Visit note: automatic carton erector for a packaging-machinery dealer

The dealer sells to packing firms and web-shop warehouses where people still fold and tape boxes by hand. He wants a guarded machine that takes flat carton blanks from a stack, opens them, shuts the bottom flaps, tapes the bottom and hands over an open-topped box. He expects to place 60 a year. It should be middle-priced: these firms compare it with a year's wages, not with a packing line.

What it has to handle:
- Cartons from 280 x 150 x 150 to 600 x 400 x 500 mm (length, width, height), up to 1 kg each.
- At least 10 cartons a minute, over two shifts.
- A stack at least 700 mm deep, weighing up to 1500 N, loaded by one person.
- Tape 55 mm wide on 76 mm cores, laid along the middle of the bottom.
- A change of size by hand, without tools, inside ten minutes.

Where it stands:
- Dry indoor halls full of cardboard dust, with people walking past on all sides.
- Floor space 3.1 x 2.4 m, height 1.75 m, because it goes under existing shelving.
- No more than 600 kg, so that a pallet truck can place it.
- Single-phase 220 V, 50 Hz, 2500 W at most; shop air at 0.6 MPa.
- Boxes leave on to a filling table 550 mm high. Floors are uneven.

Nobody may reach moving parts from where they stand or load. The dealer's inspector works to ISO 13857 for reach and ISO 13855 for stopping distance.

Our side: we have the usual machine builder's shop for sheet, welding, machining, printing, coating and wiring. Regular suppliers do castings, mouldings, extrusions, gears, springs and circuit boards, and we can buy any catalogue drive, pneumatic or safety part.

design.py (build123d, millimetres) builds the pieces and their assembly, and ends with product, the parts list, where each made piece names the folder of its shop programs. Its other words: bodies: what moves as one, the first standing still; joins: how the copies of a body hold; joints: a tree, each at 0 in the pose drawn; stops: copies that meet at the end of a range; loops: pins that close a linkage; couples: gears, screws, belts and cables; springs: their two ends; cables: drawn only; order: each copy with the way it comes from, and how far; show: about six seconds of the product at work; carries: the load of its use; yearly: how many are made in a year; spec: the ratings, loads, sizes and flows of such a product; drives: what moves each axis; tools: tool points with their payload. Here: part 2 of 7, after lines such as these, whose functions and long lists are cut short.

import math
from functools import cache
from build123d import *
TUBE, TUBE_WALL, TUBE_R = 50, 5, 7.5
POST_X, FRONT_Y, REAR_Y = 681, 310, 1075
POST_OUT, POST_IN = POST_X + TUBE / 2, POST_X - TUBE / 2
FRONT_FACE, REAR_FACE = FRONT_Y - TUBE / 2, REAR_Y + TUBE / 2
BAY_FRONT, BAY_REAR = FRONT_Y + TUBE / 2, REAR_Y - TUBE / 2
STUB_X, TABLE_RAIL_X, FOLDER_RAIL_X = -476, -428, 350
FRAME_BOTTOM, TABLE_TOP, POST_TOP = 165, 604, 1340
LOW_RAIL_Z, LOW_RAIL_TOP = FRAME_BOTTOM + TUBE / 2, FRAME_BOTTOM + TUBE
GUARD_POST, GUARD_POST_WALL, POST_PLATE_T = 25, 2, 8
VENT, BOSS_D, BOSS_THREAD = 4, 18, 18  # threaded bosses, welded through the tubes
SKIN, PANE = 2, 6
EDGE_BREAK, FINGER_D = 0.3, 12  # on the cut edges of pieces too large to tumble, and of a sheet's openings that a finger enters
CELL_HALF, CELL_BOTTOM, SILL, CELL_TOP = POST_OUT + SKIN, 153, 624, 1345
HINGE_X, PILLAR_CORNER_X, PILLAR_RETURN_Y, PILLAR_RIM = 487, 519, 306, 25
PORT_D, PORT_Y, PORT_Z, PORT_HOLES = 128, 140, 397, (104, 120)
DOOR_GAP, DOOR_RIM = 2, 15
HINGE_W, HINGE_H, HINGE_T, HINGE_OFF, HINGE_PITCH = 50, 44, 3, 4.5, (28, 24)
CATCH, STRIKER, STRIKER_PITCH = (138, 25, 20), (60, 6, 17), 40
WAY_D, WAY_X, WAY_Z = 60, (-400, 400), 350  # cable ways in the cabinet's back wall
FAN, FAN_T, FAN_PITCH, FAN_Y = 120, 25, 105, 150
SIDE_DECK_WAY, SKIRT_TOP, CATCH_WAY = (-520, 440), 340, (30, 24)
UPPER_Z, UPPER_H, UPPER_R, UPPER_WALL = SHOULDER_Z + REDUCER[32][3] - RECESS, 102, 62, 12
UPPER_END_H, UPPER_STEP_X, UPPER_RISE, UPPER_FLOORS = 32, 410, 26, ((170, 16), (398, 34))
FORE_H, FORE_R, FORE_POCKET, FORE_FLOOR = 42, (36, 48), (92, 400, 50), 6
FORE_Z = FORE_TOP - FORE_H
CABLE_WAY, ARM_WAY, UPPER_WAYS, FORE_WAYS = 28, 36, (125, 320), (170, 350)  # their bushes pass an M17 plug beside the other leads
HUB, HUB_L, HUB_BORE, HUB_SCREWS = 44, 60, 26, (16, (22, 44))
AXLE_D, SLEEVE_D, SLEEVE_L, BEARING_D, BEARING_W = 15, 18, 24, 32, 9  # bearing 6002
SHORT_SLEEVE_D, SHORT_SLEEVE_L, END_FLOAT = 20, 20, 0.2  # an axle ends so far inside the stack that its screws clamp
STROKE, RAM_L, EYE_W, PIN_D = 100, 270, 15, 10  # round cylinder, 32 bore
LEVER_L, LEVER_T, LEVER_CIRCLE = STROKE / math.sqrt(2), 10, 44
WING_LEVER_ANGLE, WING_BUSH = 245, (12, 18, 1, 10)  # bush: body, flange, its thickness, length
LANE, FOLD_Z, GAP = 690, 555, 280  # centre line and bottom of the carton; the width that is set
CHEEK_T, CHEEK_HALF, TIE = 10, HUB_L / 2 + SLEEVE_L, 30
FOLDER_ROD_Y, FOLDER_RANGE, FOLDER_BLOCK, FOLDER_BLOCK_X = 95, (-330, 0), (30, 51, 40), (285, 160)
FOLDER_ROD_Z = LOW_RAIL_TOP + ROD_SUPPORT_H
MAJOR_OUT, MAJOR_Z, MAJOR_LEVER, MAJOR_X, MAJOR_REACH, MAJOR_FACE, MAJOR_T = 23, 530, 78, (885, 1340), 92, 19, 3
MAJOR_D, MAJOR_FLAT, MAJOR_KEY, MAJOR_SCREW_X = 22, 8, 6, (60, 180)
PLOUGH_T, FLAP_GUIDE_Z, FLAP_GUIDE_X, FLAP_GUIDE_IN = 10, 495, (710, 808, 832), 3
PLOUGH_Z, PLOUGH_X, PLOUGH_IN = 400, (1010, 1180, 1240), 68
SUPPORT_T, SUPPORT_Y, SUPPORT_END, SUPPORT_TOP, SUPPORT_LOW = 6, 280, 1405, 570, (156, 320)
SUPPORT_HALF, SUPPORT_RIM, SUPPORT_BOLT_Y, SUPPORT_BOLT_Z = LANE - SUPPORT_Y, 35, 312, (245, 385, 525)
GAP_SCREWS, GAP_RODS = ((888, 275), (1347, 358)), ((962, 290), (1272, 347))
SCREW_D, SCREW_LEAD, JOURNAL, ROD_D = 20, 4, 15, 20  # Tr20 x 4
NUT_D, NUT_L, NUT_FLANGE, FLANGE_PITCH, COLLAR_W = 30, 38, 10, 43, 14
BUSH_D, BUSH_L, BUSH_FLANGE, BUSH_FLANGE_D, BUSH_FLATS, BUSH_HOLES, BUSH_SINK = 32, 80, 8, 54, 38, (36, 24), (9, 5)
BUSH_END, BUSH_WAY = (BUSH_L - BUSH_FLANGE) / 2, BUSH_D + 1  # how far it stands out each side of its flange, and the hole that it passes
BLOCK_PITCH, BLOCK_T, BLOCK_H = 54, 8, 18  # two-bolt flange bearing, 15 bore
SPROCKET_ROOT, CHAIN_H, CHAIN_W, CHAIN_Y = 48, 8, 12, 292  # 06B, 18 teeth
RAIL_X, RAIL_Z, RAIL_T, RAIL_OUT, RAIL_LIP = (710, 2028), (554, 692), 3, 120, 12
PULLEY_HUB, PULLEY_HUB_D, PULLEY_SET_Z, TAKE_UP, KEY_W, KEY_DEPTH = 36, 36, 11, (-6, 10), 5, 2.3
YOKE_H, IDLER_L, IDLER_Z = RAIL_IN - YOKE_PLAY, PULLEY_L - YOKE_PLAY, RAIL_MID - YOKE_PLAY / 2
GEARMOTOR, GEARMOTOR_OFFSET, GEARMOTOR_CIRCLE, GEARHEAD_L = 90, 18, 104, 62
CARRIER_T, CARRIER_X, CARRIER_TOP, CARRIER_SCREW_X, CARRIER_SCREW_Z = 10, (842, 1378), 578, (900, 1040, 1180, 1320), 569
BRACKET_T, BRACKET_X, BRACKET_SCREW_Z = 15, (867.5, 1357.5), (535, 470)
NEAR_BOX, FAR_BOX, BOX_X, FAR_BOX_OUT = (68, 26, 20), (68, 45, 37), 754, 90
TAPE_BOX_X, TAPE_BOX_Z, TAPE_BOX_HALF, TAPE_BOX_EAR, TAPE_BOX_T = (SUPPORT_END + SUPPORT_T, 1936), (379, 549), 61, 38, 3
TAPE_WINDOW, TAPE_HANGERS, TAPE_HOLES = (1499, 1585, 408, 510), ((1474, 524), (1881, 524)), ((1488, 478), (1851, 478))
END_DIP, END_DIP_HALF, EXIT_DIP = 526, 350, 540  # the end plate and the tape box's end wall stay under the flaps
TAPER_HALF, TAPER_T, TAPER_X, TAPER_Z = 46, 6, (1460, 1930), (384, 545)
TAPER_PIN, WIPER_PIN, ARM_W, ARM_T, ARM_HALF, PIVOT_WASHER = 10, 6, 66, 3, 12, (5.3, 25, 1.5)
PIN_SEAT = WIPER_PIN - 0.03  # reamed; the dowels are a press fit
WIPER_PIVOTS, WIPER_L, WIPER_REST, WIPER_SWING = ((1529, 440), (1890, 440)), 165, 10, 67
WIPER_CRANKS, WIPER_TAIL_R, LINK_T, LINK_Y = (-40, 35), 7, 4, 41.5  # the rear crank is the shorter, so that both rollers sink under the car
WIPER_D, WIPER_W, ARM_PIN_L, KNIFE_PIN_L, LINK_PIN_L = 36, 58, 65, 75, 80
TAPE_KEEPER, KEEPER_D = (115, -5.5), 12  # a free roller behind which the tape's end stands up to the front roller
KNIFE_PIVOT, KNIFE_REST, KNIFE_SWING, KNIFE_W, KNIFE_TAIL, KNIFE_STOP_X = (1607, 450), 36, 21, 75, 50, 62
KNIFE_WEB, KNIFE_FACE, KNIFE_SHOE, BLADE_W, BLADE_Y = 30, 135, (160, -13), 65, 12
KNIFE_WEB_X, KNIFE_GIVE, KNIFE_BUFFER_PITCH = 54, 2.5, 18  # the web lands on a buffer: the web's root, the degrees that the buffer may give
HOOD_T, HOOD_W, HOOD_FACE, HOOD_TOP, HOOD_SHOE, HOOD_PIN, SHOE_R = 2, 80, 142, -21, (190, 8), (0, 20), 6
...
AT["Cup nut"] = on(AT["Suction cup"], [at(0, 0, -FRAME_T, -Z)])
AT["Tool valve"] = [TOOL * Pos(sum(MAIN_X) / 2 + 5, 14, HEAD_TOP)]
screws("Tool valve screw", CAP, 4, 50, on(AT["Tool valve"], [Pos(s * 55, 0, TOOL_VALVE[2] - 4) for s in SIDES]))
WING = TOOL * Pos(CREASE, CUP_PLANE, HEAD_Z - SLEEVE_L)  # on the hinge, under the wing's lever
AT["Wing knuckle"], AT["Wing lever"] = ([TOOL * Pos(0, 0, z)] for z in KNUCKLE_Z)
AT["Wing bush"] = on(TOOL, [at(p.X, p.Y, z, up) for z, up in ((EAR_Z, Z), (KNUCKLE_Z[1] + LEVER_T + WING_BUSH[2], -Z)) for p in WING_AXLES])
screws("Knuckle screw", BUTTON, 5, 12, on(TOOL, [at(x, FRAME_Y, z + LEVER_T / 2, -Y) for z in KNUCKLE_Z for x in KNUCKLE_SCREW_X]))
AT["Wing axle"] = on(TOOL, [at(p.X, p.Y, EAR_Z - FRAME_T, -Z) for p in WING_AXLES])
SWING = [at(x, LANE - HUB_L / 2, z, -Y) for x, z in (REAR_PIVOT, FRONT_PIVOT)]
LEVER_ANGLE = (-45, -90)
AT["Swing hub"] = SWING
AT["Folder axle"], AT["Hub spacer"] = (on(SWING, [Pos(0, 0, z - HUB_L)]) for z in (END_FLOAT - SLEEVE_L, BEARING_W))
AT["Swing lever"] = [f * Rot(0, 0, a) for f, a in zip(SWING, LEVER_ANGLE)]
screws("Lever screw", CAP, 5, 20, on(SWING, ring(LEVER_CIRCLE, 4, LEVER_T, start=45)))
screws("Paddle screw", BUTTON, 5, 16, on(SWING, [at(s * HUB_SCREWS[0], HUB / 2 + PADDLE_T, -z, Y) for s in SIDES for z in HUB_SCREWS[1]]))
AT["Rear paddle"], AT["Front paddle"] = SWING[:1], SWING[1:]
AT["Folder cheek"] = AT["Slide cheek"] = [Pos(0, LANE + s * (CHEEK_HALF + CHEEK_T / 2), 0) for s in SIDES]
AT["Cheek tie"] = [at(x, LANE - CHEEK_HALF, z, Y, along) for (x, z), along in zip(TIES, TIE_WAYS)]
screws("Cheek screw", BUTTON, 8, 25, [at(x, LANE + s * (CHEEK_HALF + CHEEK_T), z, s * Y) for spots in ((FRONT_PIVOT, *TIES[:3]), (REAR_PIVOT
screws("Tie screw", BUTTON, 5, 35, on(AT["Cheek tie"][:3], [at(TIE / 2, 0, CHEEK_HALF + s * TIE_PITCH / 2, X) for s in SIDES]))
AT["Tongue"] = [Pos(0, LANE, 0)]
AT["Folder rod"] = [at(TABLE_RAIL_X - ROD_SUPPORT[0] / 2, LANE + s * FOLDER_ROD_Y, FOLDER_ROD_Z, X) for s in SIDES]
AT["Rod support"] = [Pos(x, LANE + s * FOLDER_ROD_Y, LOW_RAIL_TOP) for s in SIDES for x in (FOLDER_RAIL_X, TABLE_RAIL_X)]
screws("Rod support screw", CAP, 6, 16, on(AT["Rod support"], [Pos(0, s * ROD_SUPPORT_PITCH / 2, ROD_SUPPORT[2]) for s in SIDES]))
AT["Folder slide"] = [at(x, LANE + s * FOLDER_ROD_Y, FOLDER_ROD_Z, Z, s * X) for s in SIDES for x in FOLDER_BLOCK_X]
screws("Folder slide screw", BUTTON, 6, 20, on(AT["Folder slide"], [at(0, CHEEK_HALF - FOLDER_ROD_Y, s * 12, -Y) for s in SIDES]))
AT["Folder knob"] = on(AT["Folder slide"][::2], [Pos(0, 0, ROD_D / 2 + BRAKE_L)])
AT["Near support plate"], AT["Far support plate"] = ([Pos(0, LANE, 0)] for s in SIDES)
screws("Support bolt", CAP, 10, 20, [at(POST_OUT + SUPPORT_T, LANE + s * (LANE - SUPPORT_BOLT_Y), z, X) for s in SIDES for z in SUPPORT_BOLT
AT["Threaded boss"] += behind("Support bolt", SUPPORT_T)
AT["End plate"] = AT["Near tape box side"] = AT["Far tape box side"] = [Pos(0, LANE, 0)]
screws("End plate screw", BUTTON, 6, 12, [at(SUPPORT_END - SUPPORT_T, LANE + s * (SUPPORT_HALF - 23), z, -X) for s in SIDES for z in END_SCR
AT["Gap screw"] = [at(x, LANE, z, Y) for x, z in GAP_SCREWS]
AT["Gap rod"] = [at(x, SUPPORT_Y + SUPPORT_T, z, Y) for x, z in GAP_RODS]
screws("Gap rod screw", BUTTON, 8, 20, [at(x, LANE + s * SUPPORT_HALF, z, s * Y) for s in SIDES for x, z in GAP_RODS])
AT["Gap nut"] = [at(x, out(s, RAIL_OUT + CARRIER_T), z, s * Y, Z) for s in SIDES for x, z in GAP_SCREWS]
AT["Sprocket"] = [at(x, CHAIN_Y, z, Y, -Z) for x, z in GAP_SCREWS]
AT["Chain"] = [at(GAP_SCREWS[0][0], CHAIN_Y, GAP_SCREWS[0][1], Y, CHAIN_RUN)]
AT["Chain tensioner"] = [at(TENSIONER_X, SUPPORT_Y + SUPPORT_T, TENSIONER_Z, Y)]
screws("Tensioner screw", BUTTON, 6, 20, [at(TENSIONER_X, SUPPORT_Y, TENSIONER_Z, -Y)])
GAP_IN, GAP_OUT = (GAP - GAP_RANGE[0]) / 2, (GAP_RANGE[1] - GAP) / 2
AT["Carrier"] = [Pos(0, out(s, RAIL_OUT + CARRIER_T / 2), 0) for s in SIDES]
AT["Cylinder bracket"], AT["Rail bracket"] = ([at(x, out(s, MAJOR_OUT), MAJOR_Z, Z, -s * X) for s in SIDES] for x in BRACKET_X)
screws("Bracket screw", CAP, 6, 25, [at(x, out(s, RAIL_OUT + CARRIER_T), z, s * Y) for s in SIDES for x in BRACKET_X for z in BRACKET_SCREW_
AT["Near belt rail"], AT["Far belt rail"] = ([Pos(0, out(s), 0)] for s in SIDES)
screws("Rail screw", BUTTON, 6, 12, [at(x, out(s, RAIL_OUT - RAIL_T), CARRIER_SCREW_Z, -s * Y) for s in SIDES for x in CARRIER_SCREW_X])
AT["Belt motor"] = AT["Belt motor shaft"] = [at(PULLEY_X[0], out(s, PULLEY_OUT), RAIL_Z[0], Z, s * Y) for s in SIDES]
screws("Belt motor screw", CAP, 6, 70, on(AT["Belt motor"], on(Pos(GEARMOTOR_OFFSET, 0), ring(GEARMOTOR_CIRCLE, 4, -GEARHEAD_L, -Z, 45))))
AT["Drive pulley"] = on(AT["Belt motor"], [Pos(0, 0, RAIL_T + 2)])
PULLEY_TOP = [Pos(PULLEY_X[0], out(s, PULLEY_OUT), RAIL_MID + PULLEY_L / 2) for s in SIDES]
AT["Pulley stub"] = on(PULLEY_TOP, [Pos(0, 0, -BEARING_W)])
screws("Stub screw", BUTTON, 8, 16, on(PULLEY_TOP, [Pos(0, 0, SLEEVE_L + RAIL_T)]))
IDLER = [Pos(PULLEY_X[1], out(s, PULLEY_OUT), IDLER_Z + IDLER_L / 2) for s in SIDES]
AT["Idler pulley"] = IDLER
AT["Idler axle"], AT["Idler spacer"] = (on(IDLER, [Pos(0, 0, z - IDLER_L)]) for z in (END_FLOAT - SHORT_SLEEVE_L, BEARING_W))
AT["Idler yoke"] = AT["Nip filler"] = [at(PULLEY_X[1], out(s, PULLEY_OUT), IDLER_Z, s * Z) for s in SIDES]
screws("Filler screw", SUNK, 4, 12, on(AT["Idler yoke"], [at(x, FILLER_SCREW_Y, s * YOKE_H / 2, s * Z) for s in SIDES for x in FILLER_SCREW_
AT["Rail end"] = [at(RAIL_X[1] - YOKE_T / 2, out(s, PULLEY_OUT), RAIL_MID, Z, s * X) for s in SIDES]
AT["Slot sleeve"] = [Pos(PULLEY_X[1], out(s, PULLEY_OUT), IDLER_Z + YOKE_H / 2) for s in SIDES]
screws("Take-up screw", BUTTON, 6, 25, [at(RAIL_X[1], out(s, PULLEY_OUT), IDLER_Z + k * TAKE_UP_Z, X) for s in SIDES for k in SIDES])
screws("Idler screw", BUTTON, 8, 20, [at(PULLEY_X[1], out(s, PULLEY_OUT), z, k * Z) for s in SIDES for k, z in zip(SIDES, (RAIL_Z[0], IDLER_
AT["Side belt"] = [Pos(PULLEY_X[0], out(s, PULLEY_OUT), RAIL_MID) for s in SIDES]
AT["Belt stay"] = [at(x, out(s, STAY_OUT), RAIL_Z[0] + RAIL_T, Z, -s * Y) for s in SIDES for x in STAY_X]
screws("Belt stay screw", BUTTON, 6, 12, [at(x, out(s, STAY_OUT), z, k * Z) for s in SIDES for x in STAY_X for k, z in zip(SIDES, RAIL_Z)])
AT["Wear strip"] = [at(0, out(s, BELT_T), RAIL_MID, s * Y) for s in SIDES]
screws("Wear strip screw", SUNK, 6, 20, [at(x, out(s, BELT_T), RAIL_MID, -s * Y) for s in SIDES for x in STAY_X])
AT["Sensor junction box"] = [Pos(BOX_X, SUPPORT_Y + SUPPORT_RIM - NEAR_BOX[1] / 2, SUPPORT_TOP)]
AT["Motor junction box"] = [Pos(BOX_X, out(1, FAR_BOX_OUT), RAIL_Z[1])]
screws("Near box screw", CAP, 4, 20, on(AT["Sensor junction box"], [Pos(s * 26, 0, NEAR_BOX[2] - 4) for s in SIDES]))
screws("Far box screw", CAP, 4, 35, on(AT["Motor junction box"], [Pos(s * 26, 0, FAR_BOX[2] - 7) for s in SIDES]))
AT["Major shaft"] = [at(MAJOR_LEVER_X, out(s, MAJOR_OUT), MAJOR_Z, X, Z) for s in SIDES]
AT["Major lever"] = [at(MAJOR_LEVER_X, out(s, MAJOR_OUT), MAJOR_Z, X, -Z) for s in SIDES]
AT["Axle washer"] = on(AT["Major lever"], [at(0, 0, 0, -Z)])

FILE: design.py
screws("Major lever screw", BUTTON, 8, 16, on(AT["Axle washer"], [Pos(0, 0, 3)]))
AT["Major paddle"] = [at(sum(MAJOR_X) / 2, out(s, MAJOR_OUT), MAJOR_Z, Z, -s * X) for s in SIDES]
screws("Major paddle screw", BUTTON, 5, 10, on(AT["Major paddle"], [Pos(k * x, 0, MAJOR_FLAT + MAJOR_T) for k in SIDES for x in MAJOR_SCREW_X]))
AT["Flap guide"], AT["Flap plough"] = ([at(0, out(s), z, s * Z) for s in SIDES] for z in (FLAP_GUIDE_Z, PLOUGH_Z))
screws("Plough screw", BUTTON, 5, 20, [at(x, out(s, RAIL_OUT + CARRIER_T), z, s * Y) for s in SIDES for (_, x0, x1), z in ((FLAP_GUIDE_X, FLAP_GUIDE_Z), (PLOUGH_X, PLOUGH_Z)) for x in (x0 + 6, x1 - 6)])


def ram(axis, normal, lever, turn):
    """Where a cylinder stands whose whole stroke swings a lever by a quarter turn: the frames of its rear pin and of its rod's pin, on the lever's face."""
    pin, chord = axis + lever, lever.rotate(Axis((0, 0, 0), normal), 90 * turn) - lever
    reach = ((RAM_L + STROKE) ** 2 - RAM_L ** 2 - chord.length ** 2) / (2 * RAM_L * chord.length)
    heading = chord.normalized().rotate(Axis((0, 0, 0), normal), turn * math.degrees(math.acos(min(round(reach, 9), 1))))
    return at(*(pin - heading * RAM_L), normal, heading), at(*pin, normal, heading)


RAMS = [ram(f.position, way(f), way(f, Vector(*polar(LEVER_L, a))), -1) for f, a in zip((WING, *SWING), (WING_LEVER_ANGLE, *LEVER_ANGLE))]
RAMS += [ram(f.position, X, -MAJOR_LEVER * Z, -s) for f, s in zip(AT["Major lever"], SIDES)]
AT["Pin spacer"] = [anchor for anchor, pin in RAMS]
AT["Cylinder"] = AT["Piston rod"] = [f * Pos(0, 0, -(EYE_W + 1) / 2) * Rot(180 * (k == 3), 0, 0) for k, f in enumerate(AT["Pin spacer"])]  # the near major folder's is turned over, to face away from the lane
AT["Anchor pin"] = on(AT["Pin spacer"], [at(0, 0, -EYE_W - 1, -Z)])
screws("Spacer screw", BUTTON, 8, 20, on(AT["Pin spacer"][:3], [Pos(0, 0, SLEEVE_L + CHEEK_T)]))
screws("Long spacer screw", BUTTON, 8, 25, on(AT["Pin spacer"][3:], [Pos(0, 0, SLEEVE_L + BRACKET_T)]))
AT["Rod pin"] = [pin * at(0, 0, -EYE_W - 1, -Z) for anchor, pin in RAMS]
# bearings 6002: two in each hub and idler, one in each bracket and drive pulley
AT["Bearing outer ring"] = AT["Bearing inner ring"] = [
    *(f * Pos(0, 0, z) for frames, length in ((SWING, HUB_L), (IDLER, IDLER_L)) for f in frames for z in (-BEARING_W, -length)),
    *(at(x, out(s, MAJOR_OUT), MAJOR_Z, X) for s in SIDES for x in (BRACKET_X[0] + BRACKET_T / 2 - BEARING_W, BRACKET_X[1] - BRACKET_T / 2)), *AT["Pulley stub"]]
AT["Sleeve"] = on(SWING, [Pos(0, 0, z) for z in (0, -HUB_L - SLEEVE_L)]) + PULLEY_TOP
AT["Short sleeve"] = on(IDLER, [Pos(0, 0, z) for z in (0, -IDLER_L - SHORT_SLEEVE_L)]) + on(AT["Major lever"], [Pos(0, 0, LEVER_T)])

# ---- tape head: an arm's frame has z across the lane and x along the arm
screws("Tape box screw", CAP, 6, 10, [at(TAPE_BOX_X[0] + TAPE_BOX_T, LANE + s * (TAPE_BOX_HALF + 22), z, X) for s in SIDES for z in (TAPE_BOX_Z[0] + 25, END_DIP - 21)])
AT["Bed plate"] = [Pos(0, LANE, 0)]
AT["Near taper plate"], AT["Far taper plate"] = ([Pos(0, LANE + s * (TAPER_HALF + TAPER_T / 2), 0)] for s in SIDES)
AT["Taper spacer"] = [at(x, LANE + s * (TAPER_HALF + TAPER_T), z, s * Y) for s in SIDES for x, z in TAPE_HANGERS]
screws("Taper hanger screw", BUTTON, 5, 16, [at(x, LANE + s * TAPE_BOX_HALF, z, s * Y) for s in SIDES for x, z in TAPE_HANGERS])
WIPER = [at(x, LANE, z, -s * Y, Vector(s * polar(1, WIPER_REST)[1], 0, polar(1, WIPER_REST)[0])) for s, (x, z) in zip(SIDES, WIPER_PIVOTS)]
KNIFE = at(KNIFE_PIVOT[0], LANE, KNIFE_PIVOT[1], Y, Vector(polar(1, KNIFE_REST)[1], 0, polar(1, KNIFE_REST)[0]))
KNIFE_STOP = (KNIFE_STOP_X, KNIFE_WEB - ARM_T - BUFFER[0] / 2)
TAPER_STOPS = (point(WIPER[1], 60, -ARM_HALF - TAPER_PIN / 2), point(KNIFE, *KNIFE_STOP))
TAPER_PINS = (*WIPER_PIVOTS, KNIFE_PIVOT, SPRING_POSTS[0], *((p.X, p.Z) for p in TAPER_STOPS), SPRING_POSTS[1], *GUIDE_ROLLERS)
PLAIN_PINS = (GUIDE_ROLLERS[1], (TAPER_STOPS[1].X, TAPER_STOPS[1].Z))
AT["Taper pin"], AT["Clutch pin"] = ([at(x, LANE - TAPER_HALF, z, Y) for x, z in spots] for spots in ([spot for spot in TAPER_PINS if spot not in PLAIN_PINS], PLAIN_PINS))
PIN_ENDS = [at(x, LANE + s * (TAPER_HALF + TAPER_T), z, s * Y) for s in SIDES for x, z in TAPER_PINS]
AT["Pivot washer"] = [PIN_ENDS[0], *PIN_ENDS[len(TAPER_PINS) - len(GUIDE_ROLLERS):len(TAPER_PINS)]]  # on the near side: the front wiper's pin and the rollers'
screws("Taper pin screw", BUTTON, 5, 12, [end for end in PIN_ENDS if end not in AT["Pivot washer"]])
screws("Pivot screw", BUTTON, 5, 16, on(AT["Pivot washer"], [Pos(0, 0, PIVOT_WASHER[2])]))
AT["Arm ring"], AT["Knife ring"] = ([at(x, LANE + s * w / 2, z, s * Y) for s in SIDES for x, z in pivots] for w, pivots in ((ARM_W + RING_PLAY, WIPER_PIVOTS), (HOOD_W, [KNIFE_PIVOT])))
AT["Wiper bush"], AT["Knife bush"] = on(WIPER, [Pos(0, 0, -ARM_W / 2)]), [KNIFE * Pos(0, 0, -KNIFE_W / 2)]
AT["Keeper roller"] = on(WIPER[0], [Pos(*spot, ARM_T + RING_PLAY - ARM_W / 2) for spot in (TAPE_KEEPER, (WIPER_CRANKS[0], 0))])
AT["Arm ring"] += on(AT["Wing bush"][2:], [at(0, 0, -RING_PLAY / 2, -Z)])  # over the wing's lever
ARM_RING_L = TAPER_HALF - ARM_W / 2 - RING_PLAY
# the knife's buffer: three rubber rings like the pusher's, stretched over five sleeves on the stop pin; the outer sleeves reach to the knife's cheeks
KNIFE_BUFFER, OUTER_SLEEVE = KNIFE * Pos(*KNIFE_STOP), KNIFE_W / 2 - ARM_T - RING_PLAY - ARM_RING_L / 2
AT["Arm ring"] += on(KNIFE_BUFFER, [Pos(0, 0, z - ARM_RING_L / 2) for z in (-OUTER_SLEEVE, -ARM_RING_L, 0, ARM_RING_L, OUTER_SLEEVE)])
AT["Wiper arm"], AT["Knife arm"], AT["Blade guard"] = WIPER, [KNIFE], [KNIFE]
AT["Wiper roller"] = on(WIPER, [Pos(WIPER_L, 0)])
AT["Arm pin"] = on([*AT["Wiper roller"], WIPER[1] * Pos(WIPER_CRANKS[0], 0), WIPER[0] * Pos(*TAPE_KEEPER)], [Pos(0, 0, -ARM_PIN_L / 2)])
AT["Knife pin"] = [KNIFE * Pos(-KNIFE_TAIL, 0, -KNIFE_PIN_L / 2)]
LINK_ENDS = [point(f, crank) for f, crank in zip(WIPER, WIPER_CRANKS)]
AT["Link pin"] = [*(at(*(p + Y * (LINK_Y + LINK_T - LINK_PIN_L)), Y) for p in LINK_ENDS), KNIFE * Pos(*HOOD_PIN, -LINK_PIN_L / 2)]
AT["Link ring"] = [at(*(p + Y * LINK_Y), -Y) for p in LINK_ENDS]
AT["Wiper link"] = [at(*(LINK_ENDS[0] + Y * LINK_Y), Y, LINK_ENDS[1] - LINK_ENDS[0])]
AT["Knife blade"] = [KNIFE * at(KNIFE_FACE, BLADE_Y, 0, X, -Y)]
screws("Blade screw", BUTTON, 3, 5, on(AT["Knife blade"], [Pos(0, s * 16, 1) for s in SIDES]))
AT["Guide roller"], AT["Tension roller"] = ([at(x, LANE, z, Y)] for x, z in GUIDE_ROLLERS)
AT["Roller clutch"] = on(AT["Tension roller"], [at(0, 0, s * (TAPER_HALF - RING_PLAY - CLUTCH[1]), s * Z) for s in SIDES])
SPRING_ENDS = [(Vector(x, LANE + s * SPRING_Y, z), Vector(pin.position.X, LANE + s * SPRING_Y, pin.position.Z))
               for s, (x, z), pin in zip((-1, 1, 1), (SPRING_POSTS[0], *SPRING_POSTS), (AT["Arm pin"][2], AT["Knife pin"][0], AT["Link pin"][2]))]
SPRING_L = [(b - a).length - (TAPER_PIN + WIPER_PIN) / 2 for a, b in SPRING_ENDS]
AT["Wiper spring"], AT["Knife spring"], AT["Guard spring"] = ([at(*(a + (b - a).normalized() * TAPER_PIN / 2), b - a, Y)] for a, b in SPRING_ENDS)
ROLL_Y = LANE + TAPER_HALF + TAPER_T
AT["Roll arm"] = [Pos(MANDREL[0], ROLL_Y, MANDREL[1])]
screws("Roll arm screw", BUTTON, 6, 12, [at(MANDREL[0], ROLL_Y + ROLL_ARM_T, z, Y) for z in ROLL_ARM_Z])
AT["Brake washer"] = [at(MANDREL[0], ROLL_Y, MANDREL[1], -Y)]
AT["Tape mandrel"] = on(AT["Brake washer"], [Pos(0, 0, BRAKE_WASHER[2])])
AT["Brake spring"] = on(AT["Brake washer"], [Pos(0, 0, MANDREL_L - 2 - BRAKE_SPRING[4])])
AT["Spring seat"] = on(AT["Brake spring"], [Pos(0, 0, z) for z in (-2, BRAKE_SPRING[4])])
AT["Mandrel pin"] = [at(MANDREL[0], ROLL_Y - MANDREL_L, MANDREL[1], -Y)]
AT["Mandrel nut"] = [at(MANDREL[0], ROLL_Y + ROLL_ARM_T, MANDREL[1], Y)]
AT["Core spring"] = on(AT["Tape mandrel"], [Rot(0, 0, 90 + 120 * k) for k in range(3)])
screws("Core spring screw", BUTTON, 3, 8, on(AT["Core spring"], [at(CORE_FLOOR + CORE_LEAF[1], 0, sum(CORE_LEAF_Z[:2]) / 2, X)]))
AT["Roll guide"] = [at(MANDREL[0], ROLL_Y - ROLL_GUIDE[2] / 2, ROLL_GUIDE[0], Vector(polar(1, ROLL_GUIDE[3])[0], 0, polar(1, ROLL_GUIDE[3])[1]), Y)]
screws("Roll guide screw", BUTTON, 4, 12, on(AT["Roll guide"], [at(ROLL_GUIDE[2] / 2 + ROLL_ARM_T, 0, s * 15, X) for s in SIDES]))

# ---- lift with the hold-down and the blank gate
AT["Lift rail"] = [at(POST_X, y, LIFT_RAIL_Z, Z, -s * X) for s, y in zip(SIDES, (BAY_FRONT, BAY_REAR))]
AT["Lift block"] = on(AT["Lift rail"], [Pos(0, 0, LIFT_BLOCK_Z - LIFT_RAIL_Z)])
LIFT_RAIL_HOLES = [at(0, LIFT_RAIL_H - 8.5, z, Y) for z in range(20, LIFT_RAIL_L, LIFT_PITCH)]

screws("Lift rail screw", CAP, 5, 16, on(AT["Lift rail"], LIFT_RAIL_HOLES))
for name, block_, t in zip(("Lift block screw", "Riser screw"), AT["Lift block"], (LIFT_PLATE_T, RISER_T)):
    screws(name, CAP, 5, OVER_T + t + 6, on(block_ * at(0, LIFT_H + OVER_T + t, 0, Y), grid(*LIFT_HOLES, 0)))
AT["Near overhead arm"], AT["Far overhead arm"] = ([Pos(0, y, 0)] for y in OVER_Y)
AT["Nut bracket"], AT["Bar riser"] = [Pos(0, OVER_Y[0] + OVER_T, 0)], [Pos(0, OVER_Y[1] - OVER_T, 0)]
CROSS_Y, HOLD_TOP = (OVER_Y[0] + 10, OVER_Y[1] - 12), OVER_TOP - OVER_T - CROSS_H
AT["Cross bar"] = [at(x, CROSS_Y[0], HOLD_TOP + CROSS_H / 2, Y) for x in CROSS_X[::2]]
for name, standard, s, y in zip(("Cross bar screw", "Floating screw"), (SUNK, BUTTON), SIDES, OVER_Y):
    screws(name, standard, 4, 12, [Pos(x + k * 8, y - s * CROSS_IN, OVER_TOP) for x in CROSS_X[::2] for k in SIDES])
AT["Hold-down plate"] = [Pos(0, LANE, HOLD_TOP)]
screws("Hold-down screw", SUNK, 5, 12, [at(x, LANE + s * HOLD_PITCH / 2, HOLD_TOP - HOLD_T, -Z) for x in CROSS_X[::2] for s in SIDES])
AT["Carton sensor"] = [at(EYE_AT[0], OVER_Y[0], EYE_AT[1], -Y)]
screws("Carton sensor screw", BUTTON, 3, 8, on(AT["Carton sensor"], ring(EYE_CIRCLE, 4, 4)))
AT["Screw bracket"] = [Pos(0, 0, LIFT_TOP_Z)]
AT["Lift screw"], AT["Lift nut"] = [Pos(*LIFT_SCREW, LIFT_TOP_Z)], [at(*LIFT_SCREW, LIFT_NUT_Z)]
AT["Lift handwheel"] = [at(*LIFT_SCREW, LIFT_TOP_Z + LIFT_TOP_T + BLOCK_H + 1, Z, -X)]
AT["Finger bar"] = [at(BAR_X[0], BAR_Y, BAR_Z, X)]
screws("Finger bar screw", CAP, 8, 25, [at(x, OVER_Y[1] - OVER_T - RISER_T, BAR_Z, -Y) for x in BAR_SCREW_X])
AT["Bar clamp"] = [at(x, BAR_Y, BAR_Z, X) for x in CLAMP_X]
screws("Clamp screw", GRUB, 6, 12, [Pos(x, BAR_Y, BAR_Z + BAR / 2 + 12) for x in CLAMP_X])
AT["Blank finger"] = [Pos(x, BAR_Y, BAR_Z - CLAMP_HALF) for x in FINGER_X]
AT["Blank switch"] = [Pos(CLAMP_X[1], BAR_Y, BAR_Z - CLAMP_HALF)]
screws("Finger screw", BUTTON, 5, 10, [at(x, BAR_Y + FINGER_SCREW_Y, BAR_Z - CLAMP_HALF - FINGER_T, -Z) for x in CLAMP_X])

# ---- magazine
MAG = Pos(0, MOUTH, DECK_Z) * Rot(SLOPE, 0, 0)
AT["Left magazine rail"], AT["Middle magazine rail"], AT["Right magazine rail"] = ([MAG * at(x, MAG_U[0] + MAG_W, MAG_MID, Y)] for x in MAG_RAIL_X)
AT["Lower magazine tube"], AT["Upper magazine tube"] = ([MAG * at(MAG_RAIL_X[0] - MAG_W / 2, u, MAG_MID, X)] for u in (MAG_U[0] + MAG_W / 2, MAG_U[1] - MAG_W / 2))
AT["Magazine plug"] = on(AT["Upper magazine tube"], [at(0, 0, 0, -Z), Pos(0, 0, MAG_RAIL_X[2] - MAG_RAIL_X[0] + MAG_W)])
AT["Rail pad"] = [Pos(x + MAG_GUIDE_OFF, REAR_FACE, MAG_GUIDE_Z) for x in (STUB_X, POST_X)]
AT["Magazine guide"] = on(AT["Rail pad"], [Pos(0, PAD_T, 0)])
screws("Magazine guide screw", CAP, 5, 16, on(AT["Magazine guide"], [at(0, LIFT_RAIL_H - 8.5, z, Y) for z in range(MAG_GUIDE_END, MAG_GUIDE_L - 20, LIFT_PITCH)]))
AT["Magazine block"] = on(AT["Magazine guide"], [Pos(0, 0, z - MAG_GUIDE_Z) for z in MAG_BLOCK_Z])
AT["Magazine gusset"] = [Pos(x - GUSSET_OFF, GUSSET_Y, 0) for x in (STUB_X, POST_X)]
screws("Magazine bolt", CAP, 5, 12, on(on(AT["Magazine block"], [at(0, LIFT_H + GUSSET_T - GUSSET_FACED, 0, Y)]), grid(*LIFT_HOLES, 0)))
AT["Jack lug"], AT["Jack nut"] = [Pos(JACK[0], 0, 0)], [Pos(*JACK, JACK_LUG_Z - NUT_FLANGE)]
AT["Jack screw"], AT["Jack wheel"] = [Pos(*JACK, LOW_RAIL_TOP)], [Pos(*JACK, LOW_RAIL_TOP + THRUST[1])]
AT["Thrust bearing"] = on(AT["Jack screw"], [Pos(0, 0, 0), at(0, 0, THRUST[1], -Z)])
AT["Jack collar"], AT["Jack washer"] = on(AT["Jack nut"], [Pos(0, 0, FLAP_RANGE[0] - COLLAR_W)]), [Pos(*JACK, JACK_TOP)]
screws("Jack end screw", BUTTON, 8, 16, on(AT["Jack washer"], [Pos(0, 0, 2)]))
AT["Fixed guide"], AT["Moving guide"] = [MAG * Pos(FIXED_X, 0, 0)], [MAG * Pos(GUIDE_X, 0, 0)]
AT["Guide stay"] = [MAG * at(FIXED_X + GUIDE_T, u, MAG_TOP, X) for u in STAY_U]
LUG_X, MAG_IN = GUIDE_X - GUIDE_T - LUG_T, (MAG_RAIL_X[0] + MAG_W / 2, MAG_RAIL_X[1] - MAG_W / 2)
AT["Front guide lug"] = AT["Rear guide lug"] = [MAG * Pos(LUG_X, 0, 0)]
AT["Width rod"] = [MAG * at(MAG_IN[0] - MAG_W, u, n, X) for u, n in WIDTH_RODS]
screws("Width rod screw", CAP, 8, 20, [MAG * at(MAG_IN[1] + MAG_WALL, u, n, X) for u, n in WIDTH_RODS])
AT["Width screw"], AT["Width nut"] = [MAG * at(MAG_IN[0] - MAG_W, *WIDTH_SCREW, X)], [MAG * at(LUG_X, *WIDTH_SCREW, -X, Z)]
WIDTH_RANGE = (FIXED_X - BLANK_RANGE[1] - GUIDE_X, FIXED_X - BLANK_RANGE[0] - GUIDE_X)
PUSH_ROD_U = (MAG_U[0] + MAG_W, MAG_U[1] - MAG_W)
AT["Pusher rod"] = [MAG * at(PUSH_X + s * PUSH_PITCH / 2, PUSH_ROD_U[0], PUSH_N, Y) for s in SIDES]
screws("Pusher rod screw", CAP, 8, 20, on(AT["Pusher rod"], [at(0, 0, -MAG_WALL, -Z)]))
AT["Pusher slider"] = [MAG * Pos(PUSH_X + s * PUSH_PITCH / 2, PUSH_U + SLIDER_U, PUSH_N) for s in SIDES]
screws("Slider screw", CAP, 5, 16, on(AT["Pusher slider"], grid(*SLIDER_HOLES, SLIDER_OFF + PUSH_POST_T)))
PUSH_RANGE = tuple(u - s * SLIDER[1] / 2 - PUSH_U - SLIDER_U for s, u in zip(SIDES, (PUSH_ROD_U[0] + BUFFER[1], PUSH_ROD_U[1])))
AT["Pusher stop"] = AT["Pusher rod"][1:] + on(KNIFE_BUFFER, [Pos(0, 0, k * KNIFE_BUFFER_PITCH - BUFFER[1] / 2) for k in (-1, 0, 1)])
AT["Park catch"] = [MAG * Pos(PUSH_X, PUSH_ROD_U[1] + PARK_CATCH[1] / 2, MAG_TOP)]  # takes hold of the pusher's foot when that is drawn right up
screws("Park catch screw", CAP, 4, 16, on(AT["Park catch"], [Pos(s * 22, 0, PARK_CATCH[2] - 4) for s in SIDES]))
AT["Pusher post"] = [Pos(point(MAG, PUSH_X, PUSH_U, PUSH_N + SLIDER_OFF))]
AT["Pusher brake"] = [MAG * Pos(PUSH_X - PUSH_PITCH / 2, PUSH_U + BRAKE_U, PUSH_N + PUSH_ROD / 2 + BRAKE_L)]
AT["Back plate"] = [Pos(0, AT["Pusher post"][0].position.Y, 0)]
AT["Damper case"] = AT["Damper pinion"] = [MAG * Pos(DAMPER_AT[0], PUSH_U + DAMPER_AT[1], PUSH_N + SLIDER_OFF + PUSH_POST_T)]
AT["Damper rack"] = [MAG * Pos(DAMPER_AT[0] - PINION_D / 2, 0, MAG_TOP)]
screws("Damper screw", BUTTON, 4, 12, on(AT["Damper case"], [Pos(0, s * DAMPER_PITCH / 2, 4) for s in SIDES]) + on(AT["Damper rack"], [Pos(-1 - RACK_W / 2, u, RACK_H - 3) for u in RACK_SCREW_U]))
# Both sides of the magazine are walled for 850 and more from the cell's mouth. On the left: a clear wall, and a pane from it to the guard post
SIDE_GUARD_X = STUB_X - GUSSET_OFF
WASHER_X = SIDE_GUARD_X - WALL_T - GUARD_WASHER[2]
AT["Rear guard"], AT["Magazine guard"], AT["Guard rib"] = [HOME], [Pos(SIDE_GUARD_X, 0, 0)], [MAG * Pos(SIDE_GUARD_X, MAG_U[1], 0)]
AT["Guard screw"] += [at(GUARD_POST / 2 - POST_OUT, REAR_FACE + PANE, z, Y) for z in REAR_GUARD_SCREW_Z]
AT["Guard spacer"] = [MAG * at(SIDE_GUARD_X, u, MAG_MID, X) for u in SIDE_GUARD_SCREW_U[1]]
screws("Gusset screw", BUTTON, 5, 16, [*(MAG * at(WASHER_X, u, MAG_MID, -X) for u in SIDE_GUARD_SCREW_U[0]), at(WASHER_X, REAR_FACE + 75, GUSSET_Z[1] - 20, -X)])
screws("Side guard screw", BUTTON, 5, 25, [MAG * at(WASHER_X, u, MAG_MID, -X) for u in SIDE_GUARD_SCREW_U[1]])

screws("Rib screw", BUTTON, 5, 20, on(MAG * at(RIB_BOLT_X, MAG_U[1] + RIB_T + GUARD_WASHER[2], MAG_MID, Y), grid(*RIB_BOLTS, 0)) + [MAG * at(WASHER_X, MAG_U[1] + RIB_T / 2, n, -X) for n in RIB_SCREW_N])
AT["Guard washer"] = [f * Pos(0, 0, -GUARD_WASHER[2]) for name in ("Rib screw", "Gusset screw", "Side guard screw") for f in AT[name]]
AT["Guard fork"] = [Pos(SIDE_GUARD_X - WALL_T / 2, REAR_FACE + PANE, z) for z in FORK_Z]
screws("Fork screw", BUTTON, 4, 16, on(AT["Guard fork"], [at(s * FORK_PITCH / 2, -PANE, 0, -Y) for s in SIDES]))
# On the right, where the operator stands: a steel shield on the frame, and on the magazine a clear gate for loading, which the stop circuit watches and locks
AT["Side shield"] = [HOME]
screws("Shield screw", BUTTON, 6, 12, [at(POST_X + SHIELD_T, REAR_FACE + SHIELD_T, z, Y) for z in SHIELD_SCREW_Z])
GATE_POST_X = (POST_X - GUSSET_OFF + GUSSET_T + GATE_POST / 2, MAG_RAIL_X[2] + (MAG_W + GATE_POST) / 2)
GATE_X, GATE_Y = GATE_POST_X[1] + GATE_POST / 2, [y - s * (GATE_POST / 2 + GATE_GAP) for s, y in zip(SIDES, GATE_POST_Y)]
AT["Front gate post"], AT["Rear gate post"] = ([Pos(*spot)] for spot in zip(GATE_POST_X, GATE_POST_Y, GATE_POST_Z))
AT["Gate post cap"] = [Pos(x, y, GUARD_TOP) for x, y in zip(GATE_POST_X, GATE_POST_Y)]
AT["Magazine gate"] = [Pos(GATE_X, 0, 0)]
GATE_HINGES = [at(GATE_X + HINGE_OFF, GATE_Y[1] + DOOR_GAP, z, Z, Y) for z in GATE_HINGE_Z]
AT["Hinge leaf"] = AT["Door leaf"] = AT["Hinge leaf"] + GATE_HINGES
AT["Gate knob"] = [at(GATE_X, GATE_KNOB_Y, GATE_LOCK_Z, X)]
screws("Gate screw", SUNK, 4, 16, on(GATE_HINGES, LEAF_HOLES[1]) + on(GATE_HINGES, LEAF_HOLES[-1]))
screws("Gate knob screw", BUTTON, 4, 16, on(AT["Gate knob"], [at(0, 0, -WALL_T, -Z)]))
AT["Gate nut"] = behind("Gate screw", HINGE_T + WALL_T)[4:]
AT["Door striker"] += [at(GATE_X - WALL_T, GATE_Y[0] + DOOR_GAP, GATE_LOCK_Z, Y, -Z)]
AT["Striker screw"] += on(AT["Door striker"][2], [at(s * STRIKER_PITCH / 2, -WALL_T, STRIKER[2] / 2, -Y) for s in SIDES])
AT["Gate lock"] = [at(GATE_X - WALL_T - STRIKER[1] - GATE_LOCK[1] / 2, GATE_Y[0] - GATE_GAP, GATE_LOCK_Z, Y, -Z)]
screws("Gate lock screw", CAP, 4, 25, on(AT["Gate lock"], [Pos(s * GATE_LOCK_PITCH / 2, 0, GATE_LOCK[2] - 5) for s in SIDES]))

# ---- what the setting screws share
AT["Flange bearing"] = AT["Flange bearing ring"] = [
    *(at(x, LANE + s * SUPPORT_HALF, z, s * Y) for s in SIDES for x, z in GAP_SCREWS), at(*LIFT_SCREW, LIFT_TOP_Z + LIFT_TOP_T),
    *(MAG * at(x, *WIDTH_SCREW, -X) for x in (MAG_IN[0] - MAG_W, MAG_IN[1])), at(*JACK, LOW_RAIL_TOP - TUBE, -Z, Y)]
screws("Flange bearing screw", BUTTON, 5, 16, on(AT["Flange bearing"], [Pos(s * BLOCK_PITCH / 2, 0, BLOCK_T) for s in SIDES]))
AT["Linear bush"] = [*(at(x, out(s, RAIL_OUT), z, -s * Y, Z) for s in SIDES for x, z in GAP_RODS), *(MAG * at(LUG_X + LUG_T, u, n, X, Z) for u, n in WIDTH_RODS)]
screws("Bush screw", CAP, 5, 10, on(AT["Linear bush"], grid(*BUSH_HOLES, BUSH_FLANGE - BUSH_SINK[1])))
screws("Nut screw", BUTTON, 5, 20, on(AT["Gap nut"] + AT["Width nut"] + AT["Lift nut"], [Pos(s * FLANGE_PITCH / 2, 0, NUT_FLANGE) for s in SIDES]) + on(AT["Jack nut"], ring(FLANGE_PITCH, 2, 0, -Z)))
AT["Stop collar"] = [
    *(at(GAP_RODS[0][0], out(s, d), GAP_RODS[0][1], s * Y) for s in SIDES for d in (RAIL_OUT - BUSH_FLANGE - BUSH_END - GAP_IN - COLLAR_W, RAIL_OUT + BUSH_END + GAP_OUT)),
    MAG * at(LUG_X + LUG_T - BUSH_END + WIDTH_RANGE[0] - COLLAR_W, *WIDTH_RODS[0], X), MAG * at(LUG_X + LUG_T + WIDTH_RANGE[1], *WIDTH_SCREW, X),
    Pos(*LIFT_SCREW, LIFT_NUT_Z + LIFT_RANGE[0] - LIFT_PLATE_T - COLLAR_W),
    *(at(x + end + s * FOLDER_BLOCK[0] / 2, LANE - FOLDER_ROD_Y, FOLDER_ROD_Z, s * X) for s, x, end in zip(SIDES, FOLDER_BLOCK_X[::-1], FOLDER_RANGE))]
AT["Handwheel"] = [at(GAP_SCREWS[0][0], LANE + SUPPORT_HALF + BLOCK_H + 1, GAP_SCREWS[0][1], Y, Z), at(*point(AT["Flange bearing"][5], z=BLOCK_H + 1), -X, Z)]
screws("Hub set screw", GRUB, 5, 8, [*on(AT["Handwheel"] + AT["Lift handwheel"] + AT["Jack wheel"], [at(JOURNAL / 2 + 8, 0, 6, X)]), *on(AT["Sprocket"], [at(JOURNAL / 2 + 8, 0, CHAIN_W + 6, X)])])
screws("Pulley set screw", GRUB, 6, 10, on(AT["Drive pulley"], [at(-JOURNAL / 2 - 10, 0, PULLEY_SET_Z, -X)]))

# ---- screen box and electrics
AT["Screen box"] = AT["Screen back"] = [Pos(SCREEN_MID, SCREEN_Y, 0)]
screws("Neck screw", BUTTON, 5, 8, [at(x, SCREEN_Y, NECK_Z + k * 22, Y) for x in (SCREEN_X[0] + 25, NECK_X[1] - 18) for k in SIDES])
screws("Screen back screw", BUTTON, 4, 8, [at(SCREEN_MID + k * 138, SCREEN_Y - SCREEN_BACK_T, z, -Y) for k in (-1, 0, 1) for z in (SCREEN_SEAM + 10, SCREEN_Z[1] - 12)])
AT["Touch screen"] = [at(SCREEN_MID, SCREEN_FACE, TOUCH_Z, Y)]
screws("Touch screen screw", BUTTON, 4, 8, on(AT["Touch screen"], grid(TOUCH[0] - 14, TOUCH[1] - 14, -SKIN, -Z)))
AT["Stop button"], AT["Stop station"] = [at(SCREEN_MID + BUTTON_PITCH, SCREEN_FACE, BUTTON_Z, Y)], [Pos(*STATION_AT, SUPPORT_TOP)]
screws("Station screw", CAP, 4, 12, on(AT["Stop station"], [Pos(s * 27, 0, 5) for s in SIDES]))
AT["Push button"] = [at(SCREEN_MID - k * BUTTON_PITCH, SCREEN_FACE, BUTTON_Z, Y) for k in (0, 1)]
AT["Isolator"] = [at(ISOLATOR_AT[0], REAR_FACE + SKIN, ISOLATOR_AT[1], Y)]
AT["Cable gland"] = [at(INLET_AT[0], REAR_FACE + SKIN, INLET_AT[1], Y)]
AT["Ring nut"] = on(AT["Stop button"] + AT["Push button"] + AT["Isolator"] + AT["Cable gland"], [at(0, 0, -SKIN, -Z)])
AT["Mains box"] = [at(MAINS_BOX_AT[0], REAR_FACE, MAINS_BOX_AT[1], -Y)]
screws("Mains box screw", BUTTON, 4, 12, on(AT["Mains box"], grid(*MAINS_BOX_HOLES, -SKIN, -Z)))
AT["Screen terminals"] = [at(STRIP_AT[0], SCREEN_Y + SKIN, STRIP_AT[1], Y)]
screws("Terminal screw", BUTTON, 3, 8, on(AT["Screen terminals"], grid(14, 26, -SKIN, -Z)))
AT["Air regulator"] = [at(REGULATOR_AT[0], REAR_FACE + SKIN, REGULATOR_AT[1], Y, -X)]
screws("Regulator screw", BUTTON, 5, 12, on(AT["Air regulator"], [Pos(s * 48, 21, 3) for s in SIDES]))
AT["Valve bank"] = [at(VALVES_AT[0], FRONT_FACE, VALVES_AT[1], Y, -X)]
screws("Valve bank screw", BUTTON, 5, 30, on(AT["Valve bank"], [Pos(s * (VALVES[0] / 2 - 8), 0, 20) for s in SIDES]))
AT["Rivet nut"] = [f * at(0, 0, -t, -Z) for frames, t in ((AT["Guard screw"][3:6], PANE), (AT["Regulator screw"], 3), (AT["Valve bank screw"], 20), (AT["Guard screw"][6:], PANE)) for f in frames]
AT["Mounting plate"] = [Pos(0, PLATE_Y, 0)]
AT["Plate standoff"] = [at(s * (PLATE_HALF - 15), FRONT_FACE, z, -Y) for s in SIDES for z in (PLATE_Z[0] + 30, PLATE_Z[1] - 20)]
screws("Plate screw", BUTTON, 5, 10, on(AT["Plate standoff"], [Pos(0, 0, PLATE_OFF + PLATE_T)]))
AT["Servo driver"] = [at(x, PLATE_Y, DRIVER_Z, -Y) for x in DRIVER_X]
screws("Driver screw", BUTTON, 4, 8, on(AT["Servo driver"], [Pos(0, s * (DRIVER[2] / 2 + 7), 4) for s in SIDES]))
AT["DIN rail"] = [at(sum(DIN_X) / 2, PLATE_Y, z, -Y) for z in DIN_Z]
screws("DIN rail screw", BUTTON, 4, 6, on(AT["DIN rail"], [Pos(s * 180, 0, 1) for s in SIDES]))
for name, (rail, x, *size) in DIN_UNITS.items():
    AT[name] = [at(x, PLATE_Y, DIN_Z[rail], -Y)]
AT["Contactor"] += [at(SECOND_CONTACTOR[1], PLATE_Y, DIN_Z[SECOND_CONTACTOR[0]], -Y)]
AT["Valve board"] = [at(BOARD_AT[0], PLATE_Y + PLATE_T - BOARD_OFF, BOARD_AT[1], -Y)]
AT["Board standoff"] = on(AT["Valve board"], grid(*BOARD_HOLES, -BOARD_OFF))
screws("Board screw", BUTTON, 3, 8, on(AT["Valve board"], grid(*BOARD_HOLES, 1.6)))
AT["Cabinet fan"] = [at(HINGE_X + 1, FAN_Y, PORT_Z, -X)]
screws("Fan screw", BUTTON, 4, 30, on(AT["Cabinet fan"], grid(FAN_PITCH, FAN_PITCH, FAN_T)))
AT["Grommet"] = [*(at(x, FRONT_FACE, WAY_Z, -Y) for x in WAY_X), at(*SIDE_DECK_WAY, TABLE_TOP)]
AT["Arm bush"] = [UPPER * Pos(UPPER_WAYS[0], 0, UPPER_Z + UPPER_FLOORS[0][1]), UPPER * at(UPPER_WAYS[1], UPPER_R, UPPER_Z + UPPER_H / 2, Y)]
AT["Cable bush"] = [*(FORE * at(x, FORE_POCKET[2] / 2, FORE_Z + (FORE_H - FORE_FLOOR) / 2, -Y) for x in FORE_WAYS),
                    at(POST_X, BAY_REAR, SILL, -Y), at(POST_X, SCREEN_Y, NECK_Z, Y), Pos(POST_X, REAR_Y, NECK_TOP - NECK + TUBE_WALL)]
AT["Earth stud"] = [*(at(s * DOOR_STUD[0], SKIN, DOOR_STUD[1], Y) for s in SIDES), *(Pos(x, y, CELL_BOTTOM + SKIN) for x, y in PAN_STUDS), at(INLET_STUD[0], REAR_FACE, INLET_STUD[1], -Y)]
AT["Earth nut"] = on(AT["Earth stud"], [Pos(0, 0, 1)])
screws("Earth screw", BUTTON, 4, 6, [at(PLATE_EARTH[0], PLATE_Y, PLATE_EARTH[1], -Y)])
# clinch nuts, where sheet is too thin for a thread: screws, grip, and the sheets in the screws' order
CLINCHED = {4: (("Hinge screw", HINGE_T + SKIN, ["Left pillar-1", "Right pillar-1"] * 2 + ["Left lower door-1", "Right lower door-1"]),
                ("Catch screw", CATCH[2] - 4 + SKIN, ["Deck-1"]), ("Fan screw", FAN_T + SKIN, ["Cabinet wall-2"]), ("Screen back screw", SCREEN_BACK_T + SKIN, ["Screen box-1"]),
                ("Far box screw", FAR_BOX[2] - 7 + RAIL_T, ["Far belt rail-1"])),
            6: (("Belt motor screw", GEARHEAD_L + RAIL_T, ["Near belt rail-1", "Far belt rail-1"]),)}
for d, rows in CLINCHED.items():
    AT[f"Clinch nut M{d}"] = [place for name, grip, _ in rows for place in behind(name, grip)]

# ---- the cell's outfeed side: a fixed guard, a shield on each belt rail, and a light curtain across the carton's opening
AT["Exit guard"] = [HOME]
AT["Exit guard pin"] = [at(POST_OUT - TUBE_WALL, y, EXIT_PIN_Z, X) for y in EXIT_FIX_Y]
AT["Panel screw"] += [at(CELL_HALF, y, z, X) for y in EXIT_FIX_Y for z in EXIT_SCREW_Z]
AT["Lane shield"] = [Pos(0, out(-1, RAIL_LIP + LANE_SHIELD_W), 0), Pos(0, out(1, RAIL_LIP), 0)]
AT["Shield screw"] += on(AT["Lane shield"], [Pos(LANE_SCREW_X, y, RAIL_Z[1] + SHIELD_T) for y in LANE_SCREW_Y])
AT["Clinch nut M6"] += behind("Shield screw", SHIELD_T + RAIL_T)[3:]
AT["Light curtain"] = [at(CURTAIN_X, LANE + s * CURTAIN_HALF, CURTAIN_Z, -s * Z) for s in SIDES]  # the receiver, then the emitter
CURTAIN_EARS = [at(0, -CURTAIN_EAR_AT[0], k * CURTAIN_EAR_AT[1], -X) for k in SIDES]
AT["Plate standoff"] += on(AT["Light curtain"], on(CURTAIN_EARS, [Pos(0, 0, -PLATE_OFF)]))
AT["Plate screw"] += on(AT["Light curtain"], on(CURTAIN_EARS, [Pos(0, 0, CURTAIN_EAR[1])]))


# ================================================================ features that pieces share
CUT = Mode.SUBTRACT
ABOVE = (Align.CENTER, Align.CENTER, Align.MIN)


def front(y):
    """The plane at y that is sketched in x and z."""
    return Plane.XZ.offset(-y)


def side(x):
    """The plane at x that is sketched in y and z."""
    return Plane.YZ.offset(x)


def level(z):
    return Plane.XY.offset(z)


def outline(*corners, r=0, mode=Mode.ADD):
    """Sketches a polygon; a corner is rounded by r, or by its own third figure."""
    spots, runs = [Vector(c[0], c[1]) for c in corners], []
    for k, spot in enumerate(spots):
        radius = corners[k][2] if len(corners[k]) > 2 else r
        a, b = (spots[k - 1] - spot).normalized(), (spots[(k + 1) % len(spots)] - spot).normalized()
        half = math.radians(a.get_angle(b)) / 2
        leg = radius / math.tan(half)
        runs.append((spot + a * leg, spot + (a + b).normalized() * (radius / math.sin(half) - radius), spot + b * leg))
    edges = [Edge.make_three_point_arc(*run) for run in runs if (run[0] - run[2]).length > 1e-6]
    edges += [Edge.make_line(runs[k - 1][2], run[0]) for k, run in enumerate(runs) if (runs[k - 1][2] - run[0]).length > 1e-6]
    face = Face(Wire(edges))
    add(face if face.normal_at().Z > 0 else -face, mode=mode)


def box(u0, u1, v0, v1, r=0, mode=Mode.ADD):
    outline((u0, v0), (u1, v0), (u1, v1), (u0, v1), r=r, mode=mode)


def bend_radius(t):
    return t if t <= 2 else t + 1 if t < 6 else t + 2


def bent(*line, t, r=None):
    """Sketches the section of a bent sheet: line runs along one face from corner to corner, and the metal lies on its left."""
    spots = [Vector(*p) for p in line]
    ways = [(b - a).normalized() for a, b in zip(spots, spots[1:])]
    near, far, r = [], [], r or bend_radius(t)
    for k, spot in enumerate(spots):
        a, b = ways[max(k - 1, 0)], ways[min(k, len(ways) - 1)]
        other = spot + Z.cross(a + b) * (t / (1 + a.dot(b)))
        turn = a.cross(b).Z
        radii = (0, 0) if abs(turn) < 1e-9 else (r + t, r)[::1 if turn > 0 else -1]
        near.append((spot.X, spot.Y, radii[0]))
        far.append((other.X, other.Y, radii[1]))
    outline(*near, *far[::-1])


def lobe(r0, r1, length):
    """Sketches two round ends, at the origin and at length along x, and the taper between them."""
    tilt = math.degrees(math.acos((r0 - r1) / length))
    (a, b), (c, d) = polar(r0, tilt), polar(r1, tilt)
    edges = [Edge.make_three_point_arc((a, b), (-r0, 0), (a, -b)), Edge.make_line((a, -b), (length + c, -d)),
             Edge.make_three_point_arc((length + c, -d), (length + r1, 0), (length + c, d)), Edge.make_line((length + c, d), (a, b))]
    add(Face(Wire(edges)))


def circles(d, *centres, mode=CUT):
    with Locations(*(centres or [(0, 0)])):
        Circle(d / 2, mode=mode)


def slot(a, b, w, mode=CUT):
    run = Vector(*b) - Vector(*a)
    with Locations(Vector(*a) + run / 2):
        SlotCenterToCenter(run.length, w, rotation=math.degrees(math.atan2(run.Y, run.X)), mode=mode)


def block(x0, x1, y0, y1, z0, z1, mode=Mode.ADD):
    with Locations((x0, y0, z0)):
        Box(x1 - x0, y1 - y0, z1 - z0, align=Align.MIN, mode=mode)


def boss(d, z0, z1, *places, mode=Mode.ADD):
    with Locations(*on(list(places or [HOME]), [Pos(0, 0, z0)])):
        Cylinder(d / 2, z1 - z0, align=ABOVE, mode=mode)


def hexagon(flats, z0, z1, mode=Mode.ADD):
    with BuildSketch(level(z0)) as section:
        RegularPolygon(flats / 2, 6, major_radius=False)
    extrude(section.sketch, z1 - z0, mode=mode)


def turned(*profile, mode=Mode.ADD):
    """Revolves a profile of (diameter, z) corners about z."""
    with BuildSketch(Plane.XZ) as section:
        outline(*((d / 2, *rest) for d, *rest in profile))
    revolve(section.sketch, Axis.Z, mode=mode)


def seats(piece, names):
    """The screws of those names, each as (size, length, place, standard), in the coordinates of the piece's first copy."""
    back = AT[piece][0].inverse()
    return [(*SCREW[n][1:], back * p, SCREW[n][0]) for n in names for p in AT[n]]


def holes(cutters):
    """Takes away those cutters that reach the piece."""
    part = BuildPart._get_context().part.bounding_box()
    near = [c for c in cutters if all(a < d + 1e-6 and b > e - 1e-6 for a, b, d, e in zip(part.min, part.max, c.bounding_box().max, c.bounding_box().min))]
    add(near, mode=CUT)


@cache
def hole_cutter(*profile):
    with BuildPart() as cutter:
        turned((0, profile[0][1]), *profile, *([(0, profile[-1][1])] if profile[-1][0] else []))
    return cutter.part


def clearance(piece, *names, wider=0, counterbore=0):
    """Clearance holes for those screws; countersunk where the screw is, or counterbored so far above the head's seat."""
    cutters = []
    for d, length, place, standard in seats(piece, names):
        size, sink = CLEAR[d] + wider, round(2.24 * d + 0.1, 1)
        mouth = ((sink, 2), (sink, 0), (size, (size - sink) / 2)) if standard == SUNK else ((CAP_HEAD[d] + 1, counterbore), (CAP_HEAD[d] + 1, 0), (size, 0)) if counterbore else ((size, 0),)
        cutters.append(place * hole_cutter(*mouth, (size, -length - 4)))
    holes(cutters)


@cache
def thread_cutter(d, depth):
    core, floor = round(d - PITCH[d], 1), depth + 2.5 * PITCH[d]
    return hole_cutter((d, 0), (d, -depth), (core, -depth), (core, -floor), (0, -floor - 0.3 * core))


def tapped(piece, *names, past=0):
    """Tapped holes for those screws, at the major diameter, with the drilled run-out below them."""
    holes([place * thread_cutter(d, length + past + math.ceil(2 * PITCH[d])) for d, length, place, standard in seats(piece, names)])


def clinch_holes(piece, *names):
    """Holes for the clinch nuts of those screws."""
    holes([place * hole_cutter((CLINCH[d][0], 0), (CLINCH[d][0], -length)) for d, length, place, standard in seats(piece, names)])


def boss_holes(piece):
    holes([AT[piece][0].inverse() * place * hole_cutter((BOSS_D, 0), (BOSS_D, TUBE)) for place in AT["Threaded boss"]])


def rivet_holes(piece):
    holes([AT[piece][0].inverse() * place * hole_cutter((RIVET_NUT_D, 6), (RIVET_NUT_D, 0)) for place in AT["Rivet nut"]])


def pad_holes(piece):
    """Room in a post's wall for the tap that goes through its pad."""
    holes([place * hole_cutter((8, -length + 1), (8, -length - TUBE_WALL - 2)) for d, length, place, standard in seats(piece, ["Magazine guide screw"])])


def pin_seat(piece):
    """The reamed seat in a post's wall for a pin that the exit guard hangs on."""
    holes([AT[piece][0].inverse() * place * hole_cutter((PIN_SEAT, TUBE_WALL), (PIN_SEAT, 0)) for place in AT["Exit guard pin"]])


def deburr_ends():
    """Breaks the edges of both ends, along z, of the piece in hand."""
    ends = BuildPart._get_context().faces().sort_by(Axis.Z)
    chamfer(ends[0].edges() + ends[-1].edges(), EDGE_BREAK)


def tube(w, h, wall, r, length):
    """A length of hollow section along z, deburred inside and out at the saw."""
    with BuildSketch() as section:
        RectangleRounded(w, h, r)
        RectangleRounded(w - 2 * wall, h - 2 * wall, r - wall, mode=CUT)
    extrude(section.sketch, length)
    deburr_ends()


def vent(half, z, up):
    boss(VENT, -6, 1, at(*(up * half + Z * z), up), mode=CUT)


def bush(d, bore, length):
    """A plain spacer with broken edges."""
    turned((bore, 0), (d - 0.6, 0), (d, 0.3), (d, length - 0.3), (d - 0.6, length), (bore, length))


def rod(d, length, edge=0.5):
    turned((0, 0), (d - 2 * edge, 0), (d, edge), (d, length - edge), (d - 2 * edge, length), (0, length))
